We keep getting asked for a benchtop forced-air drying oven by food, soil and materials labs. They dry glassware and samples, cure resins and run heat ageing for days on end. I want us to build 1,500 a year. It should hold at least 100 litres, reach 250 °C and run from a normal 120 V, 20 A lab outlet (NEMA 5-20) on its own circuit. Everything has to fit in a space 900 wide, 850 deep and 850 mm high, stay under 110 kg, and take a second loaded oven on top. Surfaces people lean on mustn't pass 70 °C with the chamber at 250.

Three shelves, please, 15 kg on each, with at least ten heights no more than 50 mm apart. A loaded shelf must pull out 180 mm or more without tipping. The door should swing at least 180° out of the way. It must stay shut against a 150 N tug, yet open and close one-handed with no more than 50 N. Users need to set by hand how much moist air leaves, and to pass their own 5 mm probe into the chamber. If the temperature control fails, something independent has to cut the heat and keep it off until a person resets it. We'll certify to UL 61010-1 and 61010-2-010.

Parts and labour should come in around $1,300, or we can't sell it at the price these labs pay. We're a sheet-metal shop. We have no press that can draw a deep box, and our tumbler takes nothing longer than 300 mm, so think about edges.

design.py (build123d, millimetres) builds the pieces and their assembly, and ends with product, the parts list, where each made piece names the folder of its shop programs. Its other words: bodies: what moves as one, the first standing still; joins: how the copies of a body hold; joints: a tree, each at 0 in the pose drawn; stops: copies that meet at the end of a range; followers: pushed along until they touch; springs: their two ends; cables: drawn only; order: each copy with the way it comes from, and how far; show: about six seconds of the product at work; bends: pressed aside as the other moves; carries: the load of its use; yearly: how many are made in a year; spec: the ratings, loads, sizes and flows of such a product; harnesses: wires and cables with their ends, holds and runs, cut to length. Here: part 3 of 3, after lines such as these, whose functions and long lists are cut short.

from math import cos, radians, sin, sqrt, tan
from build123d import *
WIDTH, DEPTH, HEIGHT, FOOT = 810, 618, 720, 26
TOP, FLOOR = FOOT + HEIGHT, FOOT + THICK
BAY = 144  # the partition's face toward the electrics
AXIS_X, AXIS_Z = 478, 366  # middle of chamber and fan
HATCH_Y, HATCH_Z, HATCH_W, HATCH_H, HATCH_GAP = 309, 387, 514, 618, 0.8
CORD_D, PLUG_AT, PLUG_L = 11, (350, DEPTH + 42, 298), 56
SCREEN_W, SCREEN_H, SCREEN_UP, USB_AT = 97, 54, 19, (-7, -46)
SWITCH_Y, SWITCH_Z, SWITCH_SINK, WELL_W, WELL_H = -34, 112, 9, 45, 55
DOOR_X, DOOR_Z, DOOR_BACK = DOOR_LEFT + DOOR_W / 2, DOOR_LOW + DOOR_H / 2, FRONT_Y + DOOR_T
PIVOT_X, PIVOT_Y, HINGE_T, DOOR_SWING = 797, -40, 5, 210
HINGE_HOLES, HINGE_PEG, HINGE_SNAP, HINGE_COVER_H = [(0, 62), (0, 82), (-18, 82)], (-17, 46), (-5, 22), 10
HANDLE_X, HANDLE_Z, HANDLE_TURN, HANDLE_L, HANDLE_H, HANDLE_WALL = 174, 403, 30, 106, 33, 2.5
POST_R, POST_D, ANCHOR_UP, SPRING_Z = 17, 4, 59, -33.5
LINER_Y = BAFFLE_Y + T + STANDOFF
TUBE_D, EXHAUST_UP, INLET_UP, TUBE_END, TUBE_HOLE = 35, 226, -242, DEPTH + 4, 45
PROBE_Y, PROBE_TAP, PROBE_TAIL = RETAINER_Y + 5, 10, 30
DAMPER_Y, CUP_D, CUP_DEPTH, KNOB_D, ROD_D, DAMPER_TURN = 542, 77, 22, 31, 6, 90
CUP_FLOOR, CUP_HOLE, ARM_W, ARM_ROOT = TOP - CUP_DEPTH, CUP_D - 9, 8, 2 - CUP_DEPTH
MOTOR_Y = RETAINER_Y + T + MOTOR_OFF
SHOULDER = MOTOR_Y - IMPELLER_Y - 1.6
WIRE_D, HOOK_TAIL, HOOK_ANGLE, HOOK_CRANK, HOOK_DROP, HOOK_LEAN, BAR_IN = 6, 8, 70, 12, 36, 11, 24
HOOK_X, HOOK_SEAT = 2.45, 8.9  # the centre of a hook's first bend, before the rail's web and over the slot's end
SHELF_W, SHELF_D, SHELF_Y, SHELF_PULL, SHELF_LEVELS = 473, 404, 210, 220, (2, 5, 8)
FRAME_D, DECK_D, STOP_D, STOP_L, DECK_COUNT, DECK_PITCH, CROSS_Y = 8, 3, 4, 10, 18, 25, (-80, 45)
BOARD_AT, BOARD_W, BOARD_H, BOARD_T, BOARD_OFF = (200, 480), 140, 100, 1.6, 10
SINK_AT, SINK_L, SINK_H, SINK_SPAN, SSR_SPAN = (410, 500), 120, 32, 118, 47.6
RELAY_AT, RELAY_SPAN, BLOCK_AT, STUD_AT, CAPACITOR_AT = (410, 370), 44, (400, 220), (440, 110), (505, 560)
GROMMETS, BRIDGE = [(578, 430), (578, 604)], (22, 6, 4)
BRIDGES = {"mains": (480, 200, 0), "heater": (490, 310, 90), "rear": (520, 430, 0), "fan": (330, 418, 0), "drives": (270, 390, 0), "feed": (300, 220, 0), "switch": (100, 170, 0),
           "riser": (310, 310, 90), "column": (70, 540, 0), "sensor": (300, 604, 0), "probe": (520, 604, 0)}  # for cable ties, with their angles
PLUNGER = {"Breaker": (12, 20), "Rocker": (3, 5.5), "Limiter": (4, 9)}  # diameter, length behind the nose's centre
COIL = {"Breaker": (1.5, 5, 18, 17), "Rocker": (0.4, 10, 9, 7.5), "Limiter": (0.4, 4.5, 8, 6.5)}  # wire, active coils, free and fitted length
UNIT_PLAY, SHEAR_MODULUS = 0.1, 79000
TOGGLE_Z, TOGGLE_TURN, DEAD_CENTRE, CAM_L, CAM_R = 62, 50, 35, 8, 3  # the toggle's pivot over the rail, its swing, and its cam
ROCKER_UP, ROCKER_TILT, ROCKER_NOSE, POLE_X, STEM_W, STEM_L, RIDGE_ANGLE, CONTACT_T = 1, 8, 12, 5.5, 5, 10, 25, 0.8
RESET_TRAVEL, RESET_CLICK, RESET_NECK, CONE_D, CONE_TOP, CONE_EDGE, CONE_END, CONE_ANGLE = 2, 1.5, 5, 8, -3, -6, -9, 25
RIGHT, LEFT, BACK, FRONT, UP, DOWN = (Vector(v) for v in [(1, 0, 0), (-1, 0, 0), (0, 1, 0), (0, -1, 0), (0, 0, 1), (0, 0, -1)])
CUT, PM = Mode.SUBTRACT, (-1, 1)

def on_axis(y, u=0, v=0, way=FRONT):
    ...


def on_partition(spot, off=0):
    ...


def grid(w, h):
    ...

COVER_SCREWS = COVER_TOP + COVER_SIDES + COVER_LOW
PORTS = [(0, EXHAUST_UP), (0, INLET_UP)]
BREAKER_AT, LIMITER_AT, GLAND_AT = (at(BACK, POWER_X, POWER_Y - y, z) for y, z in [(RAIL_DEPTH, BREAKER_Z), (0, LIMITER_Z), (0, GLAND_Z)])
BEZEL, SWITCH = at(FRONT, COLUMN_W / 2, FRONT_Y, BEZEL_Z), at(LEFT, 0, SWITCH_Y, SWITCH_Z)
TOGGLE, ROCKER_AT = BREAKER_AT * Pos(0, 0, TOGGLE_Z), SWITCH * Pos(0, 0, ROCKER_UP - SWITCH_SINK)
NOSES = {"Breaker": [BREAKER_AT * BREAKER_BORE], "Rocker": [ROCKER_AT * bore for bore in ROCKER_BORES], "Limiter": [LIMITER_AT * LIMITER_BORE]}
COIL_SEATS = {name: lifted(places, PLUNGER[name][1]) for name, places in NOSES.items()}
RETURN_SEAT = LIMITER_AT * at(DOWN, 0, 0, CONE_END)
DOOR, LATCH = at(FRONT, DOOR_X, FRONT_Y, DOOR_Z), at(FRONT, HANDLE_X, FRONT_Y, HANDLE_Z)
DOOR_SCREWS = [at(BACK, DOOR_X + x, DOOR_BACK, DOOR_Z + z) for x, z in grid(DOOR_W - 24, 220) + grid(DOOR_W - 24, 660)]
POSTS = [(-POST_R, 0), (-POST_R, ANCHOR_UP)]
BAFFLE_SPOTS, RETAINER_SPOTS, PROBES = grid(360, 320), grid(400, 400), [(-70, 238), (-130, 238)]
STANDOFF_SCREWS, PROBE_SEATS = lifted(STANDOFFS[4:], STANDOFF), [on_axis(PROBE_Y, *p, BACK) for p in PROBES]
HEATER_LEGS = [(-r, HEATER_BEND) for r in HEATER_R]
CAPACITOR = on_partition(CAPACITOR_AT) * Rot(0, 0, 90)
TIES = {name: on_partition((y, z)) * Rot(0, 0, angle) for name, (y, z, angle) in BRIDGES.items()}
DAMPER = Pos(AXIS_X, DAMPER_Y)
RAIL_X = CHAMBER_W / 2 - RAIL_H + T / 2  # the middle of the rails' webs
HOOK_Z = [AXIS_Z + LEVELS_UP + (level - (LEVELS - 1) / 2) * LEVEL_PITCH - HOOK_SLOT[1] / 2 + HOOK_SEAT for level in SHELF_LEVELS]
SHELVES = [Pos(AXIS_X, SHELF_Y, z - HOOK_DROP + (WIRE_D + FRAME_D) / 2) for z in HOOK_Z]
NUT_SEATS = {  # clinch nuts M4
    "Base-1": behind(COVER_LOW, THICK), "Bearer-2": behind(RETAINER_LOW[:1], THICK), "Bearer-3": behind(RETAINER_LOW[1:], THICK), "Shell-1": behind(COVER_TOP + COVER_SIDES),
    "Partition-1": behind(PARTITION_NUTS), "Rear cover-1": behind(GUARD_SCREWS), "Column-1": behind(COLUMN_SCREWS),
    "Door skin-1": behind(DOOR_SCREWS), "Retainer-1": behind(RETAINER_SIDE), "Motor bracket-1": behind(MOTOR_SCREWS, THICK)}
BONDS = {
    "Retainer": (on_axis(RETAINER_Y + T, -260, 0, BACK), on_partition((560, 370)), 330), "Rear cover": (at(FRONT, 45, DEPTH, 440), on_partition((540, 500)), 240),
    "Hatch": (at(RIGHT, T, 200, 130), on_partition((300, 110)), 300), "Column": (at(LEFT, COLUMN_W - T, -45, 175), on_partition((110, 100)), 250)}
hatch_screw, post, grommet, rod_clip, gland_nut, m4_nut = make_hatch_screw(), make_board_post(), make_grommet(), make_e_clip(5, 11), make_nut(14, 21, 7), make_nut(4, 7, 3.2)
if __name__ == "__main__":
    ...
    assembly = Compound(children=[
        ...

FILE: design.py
        *[on_partition(spot) * grommet for spot in GROMMETS],  # Grommet
    ])

def copies(name, last, first=1):
    return [f"{name}-{i}" for i in range(first, last + 1)]


def nuts(host):
    hosts = [name for name, seats in NUT_SEATS.items() for _ in seats]
    return [f"Clinch nut-{i + 1}" for i, name in enumerate(hosts) if name == host]


def made(material, finish, *names):
    return {name: {"folder": name.lower().replace(" ", "_"), "material": material, "finish": finish} for name in names}


def standard(size, *names):
    return {name: {"bought": size} for name in names}


def stainless(size, *names):
    return {name: {"bought": size + " A2", "finish": STAINLESS, "material": STAINLESS} for name in names}


def unit(title, finish, material, grams, *threads):
    return {"bought": title, "finish": finish, "material": material, "grams": grams, "threads": list(threads)}


def sprung(title, name):
    """The name of a bought unit, with the rating of its springs."""
    d, (wire_d, coils, free, _) = PLUNGER[name][0], COIL[name]
    return f"{title}, plunger spring {SHEAR_MODULUS * wire_d ** 4 / (8 * (d - wire_d) ** 3 * coils):.2f} N/mm, free length {free}"


def coil(name, n, seat, moves, guide):
    return {"copy": f"{name} spring-{n}", "from": [moves, xyz(seat)], "to": [guide, xyz(seat * Pos(0, 0, COIL[name][3]))]}


def thread(male, d, pitch, low, high, x=0, y=0):
    return {"male": male, "d": d, "pitch": pitch, "from": [x, y, low], "to": [x, y, high]}


def xyz(place):
    return [round(v, 2) for v in getattr(place, "position", place)]


def put(names, *path, **more):
    """A step of the order; path leads from the piece's place outward."""
    names = names.split(", ") if isinstance(names, str) else names
    return {"put": names, **({"path": [xyz(move) for move in path]} if path else {}), **more}


def group(name, steps, *path, **more):
    return [{"group": name, "steps": steps}, put(["@" + name], *path, **more)]


def with_nuts(host, names, nut_path, *path):
    return group(host, [put(host), put(names, *nut_path)], *path)


def behind_returns(host):
    """The steps that bring clinch nuts behind the left and right returns of a box."""
    return [put(nuts(host)[k::2], FRONT * 10, way * 30, BACK * 30) for k, way in enumerate((RIGHT, LEFT))]


def joined(kind, host, names):
    return [[name, host, kind] for name in (names.split(", ") if isinstance(names, str) else names)]


def shelf_wires(n):
    return copies("Cross rod", 2 * n, 2 * n - 1), copies("Deck wire", DECK_COUNT * n, DECK_COUNT * (n - 1) + 1), copies("Shelf stop", 4 * n, 4 * n - 3), [f"Tilt rod-{n}"]


WHITE, BLUE, PALE_BLUE = "#d9d9df paint", "#0a5cb4", "#a9c4f0 plastic"
STAINLESS, BLACK = "stainless steel", "black plastic"
MOTOR = "capacitor-run oven fan motor 120 V 60 Hz 45 W, 1700 rpm, long shaft with cooling wheel, with thermal cut-out"
BREAKER = sprung("miniature circuit breaker, 2 poles, C20, 35 mm rail", "Breaker")
LIMITER = sprung("capillary temperature limiter 330 C, 25 A 250 V, manual reset", "Limiter")
ROCKER = sprung("rocker switch, 2 poles, 16 A 250 V, snap-in 22 x 30, operating force 5 N", "Rocker")
PLUG = "mains plug NEMA 5-20P, 20 A 125 V"
PIECES = {
    **made("steel DC01", WHITE, "Base", "Front frame", "Partition", "Shell", "Power panel", "Bearer", "Hatch", "Hatch tongue", "Hatch ledge", "Rear cover", "Port guard", "Door skin", "Door back", "Latch case"),
    **made("mild steel S235", WHITE, "Hinge backing", "Hatch lug", "Pivot plate", "Strike brace", "Foot plate"),
    **made("steel DC01", BLUE + " paint", "Column"),
    **made("galvanised steel DX51D", "zinc steel", "Retainer", "Motor bracket", "Breaker bracket"),
    **made("mild steel S235", "zinc steel", "Hinge plate", "Hinge pin"),
    **made("stainless steel 304", STAINLESS, "Door pan", "Liner", "Liner back", "Cleat", "Pan cleat", "Standoff", "Inlet duct", "Inlet tube", "Exhaust tube", "Rail", "Heater clip", "Baffle", "Impeller",
           "Shaft sleeve", "Probe tube", "Catch", "Damper disc", "Test tube", "Shelf bracket", "Shelf frame", "Tilt rod", "Cross rod", "Deck wire", "Shelf stop"),
    **made("stainless steel 303", STAINLESS, "Spindle", "Strike", "Damper rod"),
    **made("stainless spring steel 301", STAINLESS, "Latch spring"),
    **made("ceramic fibre board", "#c9b77c felt", "Side wool", "Floor wool", "Roof wool", "Back wool", "Door wool"),
    **made("PA6", "#8f949c plastic", "Stacking button"),
    **made("PA6-GF30", BLACK, "Foot"),
    **made("PA6-GF30", BLUE + " plastic", "Handle"),
    **made("PC-ABS", BLUE + " plastic", "Switch well"),
    **made("PC-ABS", PALE_BLUE, "Bezel"),
    **made("PA6", PALE_BLUE, "Hinge cover"),
    **made("PBT-GF30", "#e0e0e0 plastic", "Damper cup", "Damper knob"),
    **made("silicone", "#8c1c20 rubber", "Test plug", "Door seal"),
    **made("aluminium 6063-T6", "aluminium", "Heat sink"),
    **made("FR4", "green plastic", "Control board"),
    **standard("ISO7045 M4x6", "Cover screw", "Guard screw", "Column screw", "Capacitor screw", "Rail screw", "Unit screw"),
    **stainless("ISO7045 M4x6", "Door screw", "Baffle screw", "Retainer screw"),
    **standard("ISO7045 M4x8", "Motor screw", "Sink screw"),
    **standard("ISO7045 M3x6", "Board screw"),
    **stainless("ISO7045 M3x5", "Disc screw"),
    **standard("TAPPING 2.9x9.5", "Bezel screw"),
    **standard("ISO7380 M5x16", "Hinge screw"),
    **standard("ISO10642 M3x8", "Hatch screw"),
    **standard("ISO4017 M8x30", "Foot bolt"),
    **standard("ISO4032 M8", "Foot nut"),
    **standard("ISO4035 M8", "Strike nut"),
    **stainless("ISO4035 M14x1.5", "Heater nut"),
    **standard("CLINCH M3", "Small clinch nut"),
    **standard("CLINCH M4", "Clinch nut"),
    **standard("STUD M4x16", "Earth stud"),
    **standard("ISO4032 M4", "Earth nut"),
    **stainless("ISO7089 M6", "Impeller washer"),
    **standard("DIN6799 6", "Spindle clip"),
    **standard("DIN6799 5", "Damper clip"),
    "Weld nut": unit("hexagon weld nut M8, DIN 929", WHITE, "steel", 5, thread(False, 8, 1.25, -0.6, 6.5)),
    "Hinge nut": unit("hexagon weld nut M5, DIN 929", WHITE, "steel", 2, thread(False, 5, 0.8, -0.6, 4)),
    "Liner nut": unit("hexagon weld nut M4, DIN 929, stainless", STAINLESS, STAINLESS, 1.5, thread(False, 4, 0.7, -0.6, 3.5)),
    "Shoulder screw": unit("slotted pan head screw with shoulder M4 x 1.6, DIN 923, stainless", STAINLESS, STAINLESS, 1.8, thread(True, 4, 0.7, -6.6, -1.6)),
    "Test washer": unit("push-on lock washer for an 8 mm shaft, stainless", STAINLESS, "stainless spring steel 301", 0.4),
    "Impeller nut": unit("all-metal lock nut M6 left-hand, DIN 980, stainless", STAINLESS, STAINLESS, 2.5, thread(False, 6, 1, 0, 6)),
    "Motor washer": unit("spring lock washer M4, DIN 127 B", "zinc steel", "spring steel", 0.2),
    "Disc washer": unit("spring lock washer M3, DIN 127 B, stainless", STAINLESS, STAINLESS, 0.1),
    "Earth tab": unit("angled weld tab 6.3 x 0.8, DIN 46244", "steel", "steel", 1),
    "Spring pin": unit("grooved pin with a neck for a spring, DIN 1469, 4 x 14", "steel", "steel", 1.5),
    "Hinge bush": unit("flanged plain bush 8 x 10 x 7.5, flange 15, plastic", BLACK, "plastic", 0.5),
    "Board post": unit("brass board pillar M3, 10 high, with a stud", "brass", "brass", 2, thread(True, 3, 0.5, -6, 0), thread(False, 3, 0.5, BOARD_OFF - 6, BOARD_OFF)),
    "Wave washer": {**unit("light wave spring washer 6.4 x 12 x 0.15, free height 1.2, 20 N at 0.5", STAINLESS, "stainless spring steel 301", 0.15), "flexible": True},
    "Earth washer": unit("toothed lock washer DIN 6797 M4", "zinc steel", "spring steel", 0.12),
    "Wool strap": {**unit("stainless steel band tie 10 x 0.3", STAINLESS, STAINLESS, 60), "flexible": True},
    "Grommet": unit("rubber grommet for a 25 mm hole, bore 19", "black rubber", "rubber", 2),
    "Tube grommet": unit("silicone membrane grommet for a 45 mm hole and a 35 mm tube", "#8c1c20 rubber", "silicone", 4),
    "Gland": unit("cable gland M20 x 1.5, cable 7 to 13 mm, nylon, IP68", "#c8c8c4 plastic", "PA6", 10, thread(True, 20, 1.5, -9, 0)),
    "Gland nut": unit("gland lock nut M20 x 1.5, nylon", "#c8c8c4 plastic", "PA6", 2, thread(False, 20, 1.5, 0, 6)),
    "Heater": unit("tubular ring heater 120 V 1850 W, stainless sheath 8.5 mm", "blackened steel", STAINLESS, 480, *[thread(True, 14, 1.5, -15, 0, *leg) for leg in HEATER_LEGS]),
    "Motor": unit(MOTOR, "zinc steel", "steel", 1400),
    "Motor shaft": unit(MOTOR, STAINLESS, STAINLESS, 70, thread(True, 6, 1, SHOULDER + 2, SHOULDER + 11)),
    "Capacitor": unit("fan run capacitor 3 uF 450 V, tabs 4.8", BLACK, "plastic", 25),
    "Probe gland": unit("compression gland M8 x 1 for a 4 mm probe, stainless", STAINLESS, STAINLESS, 10, thread(True, 8, 1, -8, 0)),
    "Sensor": unit("Pt100 temperature sensor, 3 wires, plain 4 mm sheath, to 400 C", STAINLESS, STAINLESS, 15),
    "Limiter bulb": unit("plain 4 mm bulb on the capillary of the temperature limiter", STAINLESS, STAINLESS, 15),
    "Limiter": unit(LIMITER, BLACK, "plastic", 70, thread(True, 12, 1, 0, 10)),
    "Reset button": unit(LIMITER, "#d0201c plastic", "plastic", 1),
    "Limiter plunger": unit(LIMITER, "white plastic", "plastic", 0.2),
    "Limiter spring": unit(LIMITER, "steel", "spring steel", 0.07),
    "Limiter nut": unit("round bezel nut M12 x 1", "#d0201c plastic", "plastic", 1.5, thread(False, 12, 1, 0, 10)),
    "Breaker rail": unit("top-hat rail 35 x 7.5, EN 60715, 50 long", "zinc steel", "steel", 18),
    "Breaker": unit(BREAKER, "#d4d4d0 plastic", "plastic", 239),
    "Breaker toggle": unit(BREAKER, BLACK, "plastic", 5),
    "Breaker plunger": unit(BREAKER, "white plastic", "plastic", 3),
    "Breaker spring": unit(BREAKER, "steel", "spring steel", 3),
    "Power switch": unit(ROCKER, "white plastic", "plastic", 12),
    "Rocker": unit(ROCKER, "#1c7a4a plastic", "plastic", 2),
    "Rocker plunger": unit(ROCKER, "white plastic", "plastic", 0.06),
    "Rocker spring": unit(ROCKER, "steel", "spring steel", 0.1),
    "Contact blade": unit(ROCKER, "brass", "brass", 0.3),
    "Plug": unit(PLUG, BLACK, "plastic", 60),
    "Plug blades": unit(PLUG, "brass", "brass", 6),
    "Display": unit("4.3 inch serial touch display, 5 V 1.5 W, with USB host", "#101014 plastic", "plastic", 110),
    "USB socket": unit("USB-A panel socket with lead", BLACK, "plastic", 15),
    "Solid state relay": unit("solid state relay 40 A, 24 to 380 V AC, control 3 to 32 V DC", BLACK, "plastic", 110),
    "Main relay": unit("power relay 30 A 240 V, coil 5 V 0.9 W, flange mount", BLACK, "plastic", 35),
    "Terminal block": unit("screw terminal block, 4 ways bridged in pairs, 32 A 450 V", "#9a9c9e plastic", "plastic", 45),
}

SHELF_NUMBERS = range(1, len(SHELVES) + 1)
# Each plunger: its unit and number, the body that guides it, the copy that it rides on, its stroke
CLICKS = [("Breaker", 1, "cabinet", "Breaker toggle-1", 3), *[("Rocker", n, "rocker", f"Contact blade-{n}", 1) for n in (1, 2)], ("Limiter", 1, "cabinet", "Reset button-1", 1)]
BODIES = {
    "cabinet": ["Base-1"],
    "door": ["Door skin-1", "Door back-1", "Door pan-1", "Door wool-1", "Latch case-1", "Spring pin-2", "Latch spring-1", *copies("Door screw", len(DOOR_SCREWS)), *copies("Pivot plate", 2), *copies("Hinge bush", 2),
             *nuts("Door skin-1"), *copies("Pan cleat", 4), *copies("Liner nut", 16, 13), *copies("Shoulder screw", 8, 5)],
    "handle": ["Handle-1", "Spindle-1", "Catch-1", "Spindle clip-1", "Spring pin-1"],
    "damper": ["Damper knob-1", "Damper rod-1", "Damper disc-1", *copies("Disc washer", 2), *copies("Disc screw", 2), *copies("Damper clip", 2)],
    "fan": ["Motor shaft-1", "Impeller washer-1", "Impeller-1", "Impeller nut-1"],
    "toggle": ["Breaker toggle-1"],
    "rocker": ["Rocker-1", *copies("Rocker spring", 2)],
    "reset": ["Reset button-1"],
    **{f"{name} plunger {n}": [f"{name} plunger-{n}"] for name, n, *_ in CLICKS},
    **{f"shelf {n}": sum(shelf_wires(n), [f"Shelf frame-{n}"]) for n in SHELF_NUMBERS},
}

JOINS = [
    *joined("weld", "Base-1", ["Front frame-1", "Partition-1", "Shell-1", "Hinge backing-1", *copies("Foot plate", 4), *copies("Bearer", 3)]),
    *[[f"Weld nut-{n}", f"Foot plate-{n}", "weld"] for n in range(1, 5)],
    *joined("weld", "Shell-1", ["Front frame-1", "Partition-1", "Power panel-1", "Hinge backing-2", *copies("Hatch lug", 4), *copies("Hatch ledge", 3), *copies("Bearer", 5, 4)]),
    *joined("weld", "Partition-1", ["Front frame-1", "Power panel-1", *copies("Earth tab", 8, 5)]),
    *joined("weld", "Strike brace-1", "Front frame-1, Partition-1, Weld nut-5"),
    *[[f"Earth tab-{i + 1}", f"{name}-1", "weld"] for i, name in enumerate(BONDS)],
    *[[f"Hinge nut-{i + 1}", f"Hinge backing-{i // 3 + 1}", "weld"] for i in range(6)],
    *[[f"Liner nut-{i + 1}", name, "weld"] for i, name in enumerate(copies("Standoff", 8) + copies("Cleat", 4) + copies("Pan cleat", 4))],
    *[join for host in NUT_SEATS for join in joined("press", host, nuts(host))],
    *joined("press", "Partition-1", copies("Small clinch nut", 4)),
    *[[f"Small clinch nut-{n + 2}", f"Hatch lug-{n}", "press"] for n in (3, 4)],
    *joined("weld", "Hatch-1", "Hatch tongue-1"),
    *joined("weld", "Door skin-1", "Pivot plate-1, Pivot plate-2, Latch case-1"),
    *joined("weld", "Door pan-1", copies("Pan cleat", 4)),
    *joined("weld", "Liner-1", ["Liner back-1", *copies("Cleat", 4), *copies("Rail", 4)]),
    *joined("weld", "Liner back-1", ["Inlet duct-1", "Inlet tube-1", "Exhaust tube-1", "Shaft sleeve-1", "Heater clip-1", *copies("Probe tube", 2), *copies("Standoff", 8)]),
    *joined("weld", "Retainer-1", "Motor bracket-1"),
    *joined("weld", "Breaker bracket-1", "Breaker rail-1"),
    *[join for n in SHELF_NUMBERS for join in joined("weld", f"Shelf frame-{n}", sum(shelf_wires(n), []))],
    *[join for n in SHELF_NUMBERS for name in shelf_wires(n)[0] for join in joined("weld", name, shelf_wires(n)[1])],
    *[[f"Hinge pin-{n}", f"Hinge plate-{n}", "weld"] for n in (1, 2)],
    *[[f"Hinge bush-{n}", f"Pivot plate-{n}", "press"] for n in (1, 2)],
    *joined("snap", "Shell-1", ["Damper cup-1", "Test plug-1", *copies("Stacking button", 4)]),
    *joined("snap", "Partition-1", copies("Grommet", 2)),
    *joined("snap", "Rear cover-1", copies("Tube grommet", 2)),
    *[join for strap in copies("Wool strap", 2) for join in joined("tie", strap, copies("Side wool", 2))],
    ["Switch well-1", "Column-1", "snap"],
    ["Power switch-1", "Switch well-1", "snap"],
    ["Breaker-1", "Breaker rail-1", "snap"],
    ["Earth stud-1", "Partition-1", "press"],
    ["Hinge cover-1", "Hinge plate-2", "snap"],
    ["Handle-1", "Spindle-1", "overmould"],
    ["Spring pin-1", "Catch-1", "press"],
    ["Spring pin-2", "Latch case-1", "press"],
    ["Damper knob-1", "Damper rod-1", "press"],
    ["Door seal-1", "Liner-1", "press"],
    ["Door seal-1", "Front frame-1", "snap"],
    ["Test washer-1", "Test tube-1", "press"],
    ["Sensor-1", "Probe gland-1", "crimp"],
    ["Limiter bulb-1", "Probe gland-2", "crimp"],
    *[[name, f"Rail-{2 * (i % 2) + k}", "rests"] for i, name in enumerate(copies("Shelf bracket", 6)) for k in (1, 2)],
]


def joint(name, kind, moves, place, axis, travel=None, on="cabinet", **more):
    return {"name": name, "type": kind, "on": on, "moves": moves, "at": xyz(place), "axis": xyz(axis), **({"range": [0, travel]} if travel else {}), **more}


JOINTS = [
    joint("door", "hinge", "door", Pos(PIVOT_X, PIVOT_Y, DOOR_Z), UP, DOOR_SWING, after={"handle": HANDLE_TURN}, holds_by="hand"),
    joint("handle", "hinge", "handle", LATCH, FRONT, HANDLE_TURN, on="door"),
    joint("vent", "hinge", "damper", DAMPER * Pos(0, 0, CUP_FLOOR), UP, DAMPER_TURN, holds_by=["Wave washer-1", "Damper clip-2"]),
    joint("fan", "hinge", "fan", on_axis(MOTOR_Y), FRONT),
    joint("breaker", "hinge", "toggle", TOGGLE, RIGHT, TOGGLE_TURN, holds_by=["Breaker toggle-1", "Breaker plunger-1"]),
    joint("power", "hinge", "rocker", ROCKER_AT, BACK, 2 * ROCKER_TILT, holds_by=["Rocker plunger-1", "Contact blade-1"]),
    joint("reset", "slide", "reset", LIMITER_AT, FRONT, RESET_TRAVEL),
    *[joint(f"{name} plunger {n}", "slide", f"{name} plunger {n}", NOSES[name][n - 1], Plane(NOSES[name][n - 1]).z_dir, stroke, on=guide) for name, n, guide, _, stroke in CLICKS],
    *[joint(f"shelf {n}", "slide", f"shelf {n}", SHELVES[n - 1], FRONT, SHELF_PULL, after={"handle": HANDLE_TURN, "door": 110}, lifts_off=True) for n in SHELF_NUMBERS],
]

STOPS = [
    {"joint": "door", "at": DOOR_SWING, "between": ["Door skin-1", "Shell-1"]},
    *[{"joint": "handle", "at": end, "between": ["Spring pin-1", "Latch case-1"]} for end in (0, HANDLE_TURN)],
    *[{"joint": "vent", "at": end, "between": ["Damper knob-1", "Damper cup-1"]} for end in (0, DAMPER_TURN)],
    *[{"joint": "breaker", "at": end, "between": ["Breaker toggle-1", "Breaker-1"]} for end in (0, TOGGLE_TURN)],
    *[{"joint": "power", "at": end, "between": ["Rocker-1", "Power switch-1"]} for end in (0, 2 * ROCKER_TILT)],
    *[{"joint": "reset", "at": end, "between": ["Reset button-1", "Limiter-1"]} for end in (0, RESET_TRAVEL)],
    *[{"joint": f"shelf {n}", "at": end, "between": [f"Shelf stop-{4 * n - k}", f"Shelf bracket-{2 * n}"]} for n in SHELF_NUMBERS for end, k in ((0, 2), (SHELF_PULL, 0))],
]

ORDER = [
    # Cabinet, welded and then coated
    put("Base-1"),
    put(nuts("Base-1"), FRONT * 10, UP * 40),
    *[step for n in range(1, 5) for step in with_nuts(f"Foot plate-{n}", f"Weld nut-{n}", [UP * 10], UP * 40)],
    put("Bearer-1", UP * 40),
    *[step for name in copies("Bearer", 3, 2) for step in with_nuts(name, nuts(name), [DOWN * 30], UP * 40)],
    *with_nuts("Hinge backing-1", copies("Hinge nut", 3), [UP * 10], UP * 40),
    *group("partition", [put("Partition-1"), put(["Earth stud-1", *nuts("Partition-1"), *copies("Small clinch nut", 4)], RIGHT * 40), put(copies("Earth tab", 8, 5), LEFT * 30)], UP * 40),
    put("Front frame-1", FRONT * 40),
    *with_nuts("Strike brace-1", "Weld nut-5", [BACK * 90], RIGHT * 40, BACK * 630),
    put("Power panel-1", BACK * 40),
    *group("shell", [
        put("Shell-1"), put(nuts("Shell-1"), FRONT * 630), put(copies("Bearer", 5, 4), DOWN * 730), *with_nuts("Hinge backing-2", copies("Hinge nut", 6, 4), [DOWN * 10], DOWN * 730),
        put(copies("Hatch lug", 4) + copies("Hatch ledge", 3), RIGHT * 20, BACK * 20, DOWN * 730), put(copies("Small clinch nut", 6, 5), RIGHT * 30, DOWN * 730)], UP * 740),
    *[step for n in range(1, 5) for step in group(f"foot {n}", [put(f"Foot-{n}"), put(f"Foot bolt-{n}", DOWN * 50), put(f"Foot nut-{n}", UP * 30)], DOWN * 30)],
    # Column
    *group("column", [
        put("Column-1"), *behind_returns("Column-1"), put("Earth tab-4", LEFT * 40, BACK * 80), put("Bezel-1", FRONT * 20), put("Display-1, USB socket-1", BACK * 90), put(copies("Bezel screw", 6), BACK * 90),
        put("Switch well-1", LEFT * 20), put(["Power switch-1", "Rocker-1", *copies("Contact blade", 2), *copies("Rocker plunger", 2), *copies("Rocker spring", 2)], LEFT * 40)], FRONT * 20),
    put(copies("Column screw", 4), BACK * 80, LEFT * 150),
    # Chamber, packed in its wool
    *group("chamber", [
        *group("liner back", [
            put("Liner back-1"), put("Heater clip-1, Inlet duct-1", FRONT * 60), put(["Inlet tube-1", "Exhaust tube-1", "Shaft sleeve-1", *copies("Probe tube", 2)], BACK * 20),
            *[step for i, way in enumerate([FRONT] * 4 + [BACK] * 4) for step in with_nuts(f"Standoff-{i + 1}", f"Liner nut-{i + 1}", [way * -10, UP * 30], way * 160)]]),
        *group("liner", [
            put("Liner-1"), put(copies("Rail", 4), FRONT * 420),
            *[step for n in range(1, 5) for step in with_nuts(f"Cleat-{n}", f"Liner nut-{n + 8}", [BACK * 30], FRONT * 40)]], FRONT * 70),
        put("Heater-1", FRONT * 560), put(copies("Heater nut", 2), BACK * 90), put("Back wool-1", BACK * 160),
        *group("retainer", [
            put("Retainer-1"), put(nuts("Retainer-1"), RIGHT * 10, BACK * 30), put("Earth tab-1", BACK * 30),
            *with_nuts("Motor bracket-1", nuts("Motor bracket-1"), [FRONT * 30], BACK * 30)], BACK * 230),
        put(copies("Shoulder screw", 12, 9), BACK * 30), put(copies("Probe gland", 2), BACK * 30), put("Sensor-1", BACK * 160),
        put("Motor-1, Motor shaft-1", BACK * 120), put(copies("Motor washer", 4), BACK * 90), put(copies("Motor screw", 4), BACK * 90),
        put("Impeller washer-1", FRONT * 480), put("Impeller-1", FRONT * 480), put("Impeller nut-1", FRONT * 480),
        put("Baffle-1", FRONT * 460), put(copies("Baffle screw", 4), FRONT * 450),
        put("Floor wool-1", DOWN * 10), put("Roof wool-1", UP * 10), put("Side wool-1", LEFT * 30), put("Side wool-2", RIGHT * 10), put(copies("Wool strap", 2), in_place="tied")], BACK * 640),
    put(copies("Shoulder screw", 4), FRONT * 20), put(copies("Retainer screw", 2), LEFT * 170), put(copies("Retainer screw", 4, 3), UP * 20, BACK * 100),
    put("Test tube-1", UP * 130), put("Test washer-1", DOWN * 30, FRONT * 260), put("Test plug-1", UP * 20),
    *group("damper", [
        put("Damper cup-1"), put("Damper rod-1", UP * 200), put("Damper clip-1", RIGHT * 12, UP * 40), put("Wave washer-1", DOWN * 170),
        put("Damper clip-2", RIGHT * 60), put("Damper knob-1", UP * 40)], UP * 200),
    put("Damper disc-1", BACK * 90), put(copies("Disc washer", 2), BACK * 90), put(copies("Disc screw", 2), BACK * 90),
    # Electrics, through the hatch
    put("Gland-1", BACK * 30), put("Gland nut-1", FRONT * 70, UP * 30, LEFT * 110),
    put(copies("Grommet", 2), RIGHT * 10, BACK * 60),
    put("Limiter-1, Reset button-1, Limiter plunger-1, Limiter spring-1, Limiter spring-2", FRONT * 80, LEFT * 120), put("Limiter nut-1", BACK * 30),
    put("Limiter bulb-1", BACK * 160),  # it is led on its capillary through the upper grommet, and then pushed into its gland
    put(["Heat sink-1", "Main relay-1", "Terminal block-1", "Capacitor-1", "Earth nut-1", *copies("Board post", 4)], LEFT * 160),
    put("Control board-1, Solid state relay-1", LEFT * 160),
    put(["Capacitor screw-1", *copies("Board screw", 4), *copies("Sink screw", 6), *copies("Unit screw", 4)], LEFT * 160),
    *with_nuts("Rear cover-1", ["Earth tab-2", *nuts("Rear cover-1"), *copies("Tube grommet", 2)], [FRONT * 20], BACK * 30), put(copies("Cover screw", len(COVER_SCREWS)), BACK * 20),
    put(copies("Port guard", 2), BACK * 20), put(copies("Guard screw", 4), BACK * 30),
    put("Plug-1, Plug blades-1", BACK * 40), put("Earth washer-1", LEFT * 160), put("Earth nut-2", LEFT * 160),  # over the ring of the cord's earth
    # The breaker is wired at the hatch, and only then set into its window
    *group("breaker", [put("Breaker bracket-1"), put("Breaker rail-1", BACK * 20), put("Breaker-1, Breaker toggle-1, Breaker plunger-1, Breaker spring-1", BACK * 90)], FRONT * 75, LEFT * 150),
    put(copies("Rail screw", 2), LEFT * 160),
    *group("hatch", [put("Hatch-1"), put("Hatch tongue-1, Earth tab-3", RIGHT * 20)], UP * 12, LEFT * 20, turn={"at": [0, HATCH_Y, HATCH_Z - HATCH_H / 2], "axis": xyz(FRONT), "angle": 8}),
    put(copies("Hatch screw", 2), LEFT * 20), put(copies("Stacking button", 4), UP * 20),
    # Shelves
    put("Door seal-1", FRONT * 80),
    *[put(f"Shelf bracket-{i + 1}", RIGHT * -s * 16 + DOWN * 6, FRONT * 480, turn={"at": [AXIS_X + s * (RAIL_X - HOOK_X), 0, z], "axis": xyz(BACK * s), "angle": HOOK_ANGLE})
      for i, (z, s) in enumerate((z, s) for z in HOOK_Z for s in PM)],
    *[step for n in SHELF_NUMBERS for step in group(f"shelf {n}", [
        put(f"Shelf frame-{n}"), *[put(wires, way * 30) for wires, way in zip(shelf_wires(n), (UP, UP, DOWN, DOWN))]], UP * 0.4, FRONT * 490,
        turn={"at": xyz(SHELVES[n - 1] * Pos(0, SHELF_D / 2)), "axis": xyz(LEFT), "angle": 1.5})],
    *group("strike", [put("Strike-1"), put("Strike nut-1", BACK * 20)], FRONT * 80),
    *group("door", [
        put("Door skin-1"), *behind_returns("Door skin-1"),
        put("Pivot plate-1", UP * 30, LEFT * 30, BACK * 50), put("Pivot plate-2", DOWN * 30, LEFT * 30, BACK * 50), put("Latch case-1", RIGHT * 25, BACK * 60),
        put("Hinge bush-1", DOWN * 10), put("Hinge bush-2", UP * 10), put("Spring pin-2", FRONT * 3, RIGHT * 70, BACK * 40),
        *group("catch", [put("Catch-1"), put("Spring pin-1", FRONT * 20)], FRONT * 3, RIGHT * 70, BACK * 40),
        *group("handle", [put("Spindle-1"), put("Handle-1", FRONT * 40)], FRONT * 60),
        put("Spindle clip-1", RIGHT * 12, BACK * 10), put("Latch spring-1", RIGHT * 70, BACK * 30),
        put("Door wool-1", BACK * 60),
        *group("door back", [
            put("Door pan-1"), *[step for n in range(1, 5) for step in with_nuts(f"Pan cleat-{n}", f"Liner nut-{n + 12}", [FRONT * 30], BACK * 40)],
            put("Door back-1", BACK * 10), put(copies("Shoulder screw", 8, 5), BACK * 20)], BACK * 30),
        put(copies("Door screw", len(DOOR_SCREWS)), BACK * 20)], RIGHT * 4.4, FRONT * 80),
    *[step for n, way in ((1, DOWN), (2, UP)) for step in group(f"hinge {n}", [put(f"Hinge plate-{n}"), put(f"Hinge pin-{n}", way * -20)], way * 20)],
    put(copies("Hinge screw", 3), DOWN * 30), put(copies("Hinge screw", 6, 4), UP * 30), put("Hinge cover-1", UP * 20),
]


def end(copy, by, place, out, *pins):
    """Where wires end on a unit; pins: their terminals, from that place."""
    terminals = {str(i + 1): xyz(place * Pos(*pin)) for i, pin in enumerate(pins)}
    return {"on": copy, "by": by, "at": xyz(sum(map(Vector, terminals.values()), Vector()) / len(pins)), "out": xyz(out), "pins": terminals}


def socket(reference):
    return {"board": "Control board-1", "ref": reference}


def ties(*names):
    return {name: {"tie": "Partition-1", "at": xyz(TIES[name] * Pos(0, 0, BRIDGE[2] + 4.5)), "along": xyz(UP if BRIDGES[name][2] else BACK)} for name in names}


def ways(side, *numbers):
    """Ways 0 and 1 of the terminal block are neutral, 2 and 3 live."""
    return end("Terminal block-1", "ferrule", on_partition(BLOCK_AT), side, *[(-12 * side.Y, 12 * n - 18, 10) for n in numbers])


def harness(name, ends, holds, runs, wires=(), cables=()):
    return {"name": name, "after": "Unit screw-4", "ends": ends, "holds": holds, "runs": runs, "wires": list(wires), "cables": list(cables)}


RELAY, SSR, AMPS = on_partition(RELAY_AT), on_partition(SINK_AT, SINK_H), 15.8
GROMMET_WAYS = [[[BAY + x, *spot] for x in (-14, 14)] for spot in GROMMETS]
CAPILLARY = [(LIMITER_AT * Pos(0, 18, -15), UP), (on_partition(GROMMETS[1]) * Pos(0, -5), RIGHT), (on_axis(590, PROBES[1][0] - 35, PROBES[1][1] - 5), RIGHT), (PROBE_SEATS[1] * Pos(0, 0, PROBE_TAIL), FRONT)]
HARNESSES = [
    # The cord is coiled and tied to the exhaust guard as it is shipped; it is untied for use. Its earth core has the most slack, and is the last to take a pull
    {**harness("Cord",
               {"plug": {"on": "Plug-1", "drawn": "Plug-1", "by": "mould", "at": xyz(Pos(*PLUG_AT) * Pos(0, 0, PLUG_L)), "out": xyz(UP)},
                "strip": {"by": "strip", "at": xyz(GLAND_AT * Pos(0, 0, -16)), "along": xyz(FRONT)},
                "breaker": end("Breaker-1", "ferrule", BREAKER_AT, DOWN, (9, -42.5, 24), (-9, -42.5, 24)),
                "earth": {"on": "Earth stud-1", "by": "ring M4", "at": xyz(on_partition(STUD_AT, 3.2)), "out": xyz(BACK), "row": xyz(LEFT)}},
               {"gland": {"by": "Gland-1", "at": xyz(GLAND_AT * Pos(0, 0, 15)), "along": xyz(BACK)},
                **{f"coil {n}": {"tie": "Port guard-1", "at": [AXIS_X, DEPTH + y, AXIS_Z + EXHAUST_UP - 37], "along": xyz(LEFT)} for n, y in ((1, 14), (2, 25))}},
               [["strip", 31, "gland", 795, [122, 675, 66], [186, 660, 62], [288, 636, 99], [390, 632, 193], [446, 628, 280], [487, 626, 370], [520, 626, 494], "coil 1",
                 610, [381, 630, 466], [473, 642, 359], [560, 642, 461], "coil 2", 275, [381, 655, 480], "plug"],
                ["strip", 120, [80, 550, 62], "breaker"], ["strip", 300, [45, 530, 70], [40, 470, 70], [110, 490, 75], "earth"]],
               [["L", "strip.1", "breaker.1", "AWG12 black", AMPS], ["N", "strip.2", "breaker.2", "AWG12 white", AMPS], ["PE", "strip.3", "earth.1", "AWG12 green-yellow"]],
               [{"kind": "3x3.3 cable", "d": CORD_D, "from": "plug", "to": "strip", "cores": [["L", "1", "1", "black", AMPS], ["N", "2", "2", "white", AMPS], ["PE", "3", "3", "green-yellow", 0]]}]),
     "after": "Plug-1"},
    harness("Mains", {"breaker": end("Breaker-1", "ferrule", BREAKER_AT, UP, (9, 42.5, 24), (-9, 42.5, 24)), "block": ways(BACK, 2, 0)}, ties("mains"),
            [["breaker", 125, [90, 540, 212], "mains", 70, "block"]],
            [["L_IN", "breaker.1", "block.1", "AWG12 PTFE black", AMPS], ["N_IN", "breaker.2", "block.2", "AWG12 PTFE white", AMPS]]),
    harness("Limiter feed", {"block": ways(BACK, 3), "limiter": end("Limiter-1", "spade 6.3", LIMITER_AT, FRONT, (10, 0, -40))}, {}, [["block", 165, "limiter"]],
            [["L_IN", "block.1", "limiter.1", "AWG12 PTFE black", AMPS]]),
    harness("Relay link", {"relay": end("Main relay-1", "spade 6.3", RELAY, LEFT, (-10, 7, 37)), "ssr": end("Solid state relay-1", "screw", SSR, BACK, (-30, -12.7, 16))}, {},
            [["relay", 150, [80, 455, 420], "ssr"]], [["L_RELAY", "relay.1", "ssr.1", "AWG12 PTFE black", AMPS]]),
    harness("Heater and fan",
            {"limiter": end("Limiter-1", "spade 6.3", LIMITER_AT, FRONT, (-10, 0, -40)), "block": ways(BACK, 1), "relay": end("Main relay-1", "spade 6.3", RELAY, LEFT, (-10, -7, 37)),
             "ssr": end("Solid state relay-1", "screw", SSR, BACK, (-30, 12.7, 16)), "board": socket("J2"),
             "element": end("Heater-1", "spade 6.3", on_axis(LINER_Y), BACK, *[(*leg, -74) for leg in HEATER_LEGS]),
             "motor": end("Motor-1", "lead", on_axis(MOTOR_Y), UP, *[(x, 42, z - 40) for x, z in grid(4, 4)]), "capacitor": end("Capacitor-1", "spade 4.8", CAPACITOR, DOWN, (-61, -7, 9), (-61, 7, 9))},
            {**ties("heater", "rear", "fan"), "fork": {"at": [260, 585, 430], "along": xyz(RIGHT)}},
            [["limiter", 130, "heater", 145, "rear", 200, *GROMMET_WAYS[0], "fork", 120, "element"], ["block", 155, "heater", 120, "relay"], ["ssr", 155, "rear"], ["board", 105, "fan", 230, "rear"],
             {"via": ["fork", 255, "motor"], "cover": "sleeve"}, ["capacitor", 70, "rear"]],
            [["L_LIMITER", "limiter.1", "relay.1", "AWG12 PTFE black", AMPS], ["L_HEATER", "ssr.1", "element.1", "AWG12 PTFE red", AMPS], ["N_IN", "element.2", "block.1", "AWG12 PTFE white", AMPS],
             ["FAN", "board.1", "motor.1", "AWG20 PTFE brown", 0.4], ["N_SW", "board.4", "motor.2", "AWG20 PTFE white", 0.4],
             ["MAIN", "motor.3", "capacitor.1", "AWG20 PTFE yellow", 0.2], ["AUX", "motor.4", "capacitor.2", "AWG20 PTFE yellow", 0.2]]),
    harness("Control feed", {"block": ways(FRONT, 3, 1), "rocker": end("Power switch-1", "spade 6.3", SWITCH, RIGHT, *[(x, y, -SWITCH_SINK - 26) for x, y in grid(11, 12)]), "board": socket("J1")},
            ties("feed", "switch", "riser"), [["block", 90, "feed"], {"via": ["feed", 215, "switch"], "cover": "sleeve"}, ["switch", 190, [90, 0, 130], "rocker"], ["feed", 105, "riser", 245, [100, 300, 450], "board"]],
            [["L_IN", "block.1", "rocker.1", "AWG18 black", 0.6], ["N_IN", "block.2", "rocker.2", "AWG18 white", 0.6], ["L_SW", "rocker.3", "board.1", "AWG18 brown", 0.6], ["N_SW", "rocker.4", "board.3", "AWG18 blue", 0.6]]),
    harness("Drives", {"heat": socket("J5"), "coil": socket("J6"), "ssr": end("Solid state relay-1", "screw", SSR, FRONT, (30, -12.7, 16), (30, 12.7, 16)),
                       "relay": end("Main relay-1", "spade 4.8", RELAY, LEFT, (10, -7, 37), (10, 7, 37))}, ties("drives"),
            [["heat", 110, "drives", 180, "ssr"], ["coil", 135, "drives", 165, "relay"]],
            [["+5V", "heat.1", "ssr.1", "AWG24 red", 0.01], ["SSR", "heat.2", "ssr.2", "AWG24 grey", 0.01], ["+5V", "coil.1", "relay.1", "AWG24 red", 0.2], ["COIL", "coil.2", "relay.2", "AWG24 violet", 0.2]]),
    harness("Sensor", {"board": socket("J4"), "pt100": end("Sensor-1", "lead", PROBE_SEATS[0], BACK, *[(x, 0, PROBE_TAIL) for x in (-1, 0, 1)])}, ties("sensor", "probe"),
            [["board", 285, [95, 170, 540], "sensor", 230, "probe", 350, *GROMMET_WAYS[1], [340, 590, 615], "pt100"]],
            [[net, f"board.{n}", f"pt100.{n}", f"AWG26 PTFE {colour}", 0.005] for n, net, colour in ((1, "FORCE", "red"), (2, "RTD_P", "red"), (3, "RTD_N", "white"))]),
    harness("Display", {"board": socket("J3"), "display": {"on": "Display-1", "by": "JST XH 4", "at": xyz(BEZEL * Pos(-5, SCREEN_UP, -14)), "out": xyz(BACK), "row": xyz(UP)}}, ties("column"),
            [["board", 100, "column", 160, "display"]],
            [[net, f"board.{n}", f"display.{n}", f"AWG24 {colour}", 0.3] for n, net, colour in ((1, "+5V", "red"), (2, "TX", "yellow"), (3, "RX", "green"), (4, "GND", "black"))]),

    harness("USB", {"socket": end("USB socket-1", "lead", BEZEL, BACK, (*USB_AT, -26)),
                    "display": {"on": "Display-1", "by": "micro USB", "at": xyz(BEZEL * Pos(-32, SCREEN_UP, -14)), "out": xyz(BACK), "row": xyz(RIGHT)}}, {},
            [["socket", 105, "display"]], cables=[{"kind": "USB cable", "d": 3.5, "from": "socket", "to": "display", "amps": 0.5}]),
    *[harness(f"{name} earth", {str(k): end(f"Earth tab-{i + 1 + len(BONDS) * k}", "spade 6.3", tab, Plane(tab).z_dir, (0, 0, 12)) for k, tab in enumerate(tabs)}, {},
              [["0", length, *([[BAY + x, GROMMETS[0][0], GROMMETS[0][1] - 6] for x in (14, -14)] if name == "Retainer" else []), "1"]], [["PE", "0.1", "1.1", "AWG12 PTFE green-yellow"]])
      for i, (name, (*tabs, length)) in enumerate(BONDS.items())],
]


def act(name, joint, start, stop, grip, place, by, *curve):
    return {"act": name, "joint": joint, "from": start, "to": stop, "grip": grip, "at": xyz(place), "hold": "Base-1", "by": by, "curve": [list(point) for point in curve], "source": "worked"}


def click(owner):
    """The springs of a bought unit, and the pairs that they press together."""
    return [cause for name, n, _, cam, _ in CLICKS if name == owner for cause in (f"{name} spring-{n}", [f"{name} plunger-{n}", cam])]


GRIP, SHELF_FRONT = LATCH * Pos(0, -80, HANDLE_H - 12), SHELVES[1] * Pos(0, -SHELF_D / 2)
PIVOTS, RUNNERS = [[f"Hinge bush-{n}", f"Hinge pin-{n}"] for n in (1, 2)], [["Shelf frame-2", f"Shelf bracket-{n}"] for n in (3, 4)]
ACTS = [
    act("switch the breaker on", "breaker", 0, TOGGLE_TURN, "Breaker toggle-1", TOGGLE * Rot(TOGGLE_TURN / 2, 0, 0) * Pos(0, 0, 13), click("Breaker"),
        (0, 8), (5, 12), (13, 14), (25, 10.5), (DEAD_CENTRE, 4), (41, 0), (TOGGLE_TURN - 1, -4), (TOGGLE_TURN, 10)),
    act("key press", "power", 0, 2 * ROCKER_TILT, "Rocker-1", ROCKER_AT * Pos(0, 10, 4.6), click("Rocker"), (0, 4.9), (4.5, 5.4), (ROCKER_TILT, 1), (11.5, -2), (15.5, -2), (2 * ROCKER_TILT, 5)),
    act("turn the handle", "handle", 0, HANDLE_TURN, "Handle-1", GRIP, ["Latch spring-1", ["Catch-1", "Strike-1"]], (0, 7.5), (8, 8.5), (9, 6), (HANDLE_TURN, 8)),
    act("swing the door open", "door", 0, 110, "Handle-1", GRIP, [*PIVOTS, "friction of the lower bush under the weight of the door"], (0, 1), (5, 0.5), (110, 0.5)),
    act("drawer", "shelf 2", 0, SHELF_PULL, "Shelf frame-2", SHELF_FRONT, RUNNERS, (0, 5), (5, 4), (SHELF_PULL - 5, 5), (SHELF_PULL, 10)),
    act("push the shelf in", "shelf 2", SHELF_PULL, 0, "Shelf frame-2", SHELF_FRONT, RUNNERS, (SHELF_PULL, 6), (SHELF_PULL - 5, 5), (5, 4), (0, 10)),
    act("door", "door", 110, 0, "Handle-1", GRIP, [*PIVOTS, ["Catch-1", "Strike-1"], ["Door seal-1", "Door pan-1"]], (110, 0.5), (3, 0.5), (0.95, 2), (0.9, 20), (0.45, 28), (0.35, 14), (0, 32)),
    act("set the vent", "vent", 0, DAMPER_TURN, "Damper knob-1", DAMPER * Pos(KNOB_D / 2, 0, TOP - 4), [["Wave washer-1", "Damper clip-2"]], (0, 50), (5, 40), (DAMPER_TURN, 40)),
    act("reset the limiter", "reset", 0, RESET_TRAVEL, "Reset button-1", LIMITER_AT * Pos(0, 0, 14), [*click("Limiter"), "Limiter spring-2"], (0, 3.4), (RESET_CLICK, 6), (RESET_TRAVEL, 5.7)),
]

product = {
    "name": "Forced-air drying oven, 121 L, 300 C",
    "yearly": 1500,
    "pieces": PIECES,
    "bodies": BODIES,
    "joins": JOINS,
    "joints": JOINTS,
    "stops": STOPS,
    "bends": [["Door seal-1", "Door pan-1"]],
    "followers": [{"joint": f"{name} plunger {n}", "between": [f"{name} plunger-{n}", cam], "toward": -1} for name, n, _, cam, _ in CLICKS],
    "springs": [
        {"copy": "Latch spring-1", "from": ["handle", xyz(LATCH * Pos(*POSTS[0], SPRING_Z))], "to": ["door", xyz(LATCH * Pos(*POSTS[1], SPRING_Z))]},
        *[coil(name, n, COIL_SEATS[name][n - 1], f"{name} plunger {n}", guide) for name, n, guide, *_ in CLICKS],
        coil("Limiter", 2, RETURN_SEAT, "reset", "cabinet"),
    ],
    "harnesses": HARNESSES,
    "cables": [{"d": 1.5, "finish": "copper", "through": [["cabinet", xyz(place), xyz(way)] for place, way in CAPILLARY]}],
    "order": ORDER,
    "carries": [{"on": shelf_wires(n)[1], "newtons": 200} for n in SHELF_NUMBERS],
    "spec": {
        "size": [WIDTH, None, TOP + HINGE_COVER_H], "grams": 99000, "volts": 120, "watts": 1900, "hot": {"Heater-1": 600},
        "mates": [], "wetted": ["Liner-1", "Liner back-1", "Baffle-1", "Impeller-1", "Heater-1", "Door pan-1", "Door seal-1", *copies("Shelf frame", len(SHELVES))], "meets": ["water", "ethanol"], "range_c": [20, 300],
        "flows": [{"of": "air", "bar": 0, "in": xyz(on_axis(DEPTH, *PORTS[1])), "out": xyz(on_axis(DEPTH, *PORTS[0])), "open": {"vent": DAMPER_TURN}, "bore": 8}],
        "loads": [{"on": name, "newtons": 350, "way": xyz(DOWN)} for name in copies("Stacking button", 2)],  # a second, laden oven
        "acts": ACTS,
    },
    "show": [
        {"move": {"handle": HANDLE_TURN}, "seconds": 0.5},
        {"move": {"door": 110}, "seconds": 1},
        {"move": {"shelf 2": SHELF_PULL}, "seconds": 0.8},
        {"move": {"shelf 2": 0}, "seconds": 0.6},
        {"move": {"door": 0}, "seconds": 1},
        {"move": {"handle": 0}, "seconds": 0.4},
        {"move": {"vent": DAMPER_TURN, "breaker": TOGGLE_TURN, "power": 2 * ROCKER_TILT}, "seconds": 0.7},
        {"move": {"fan": 1440}, "seconds": 1, "steady": True},
    ],
}
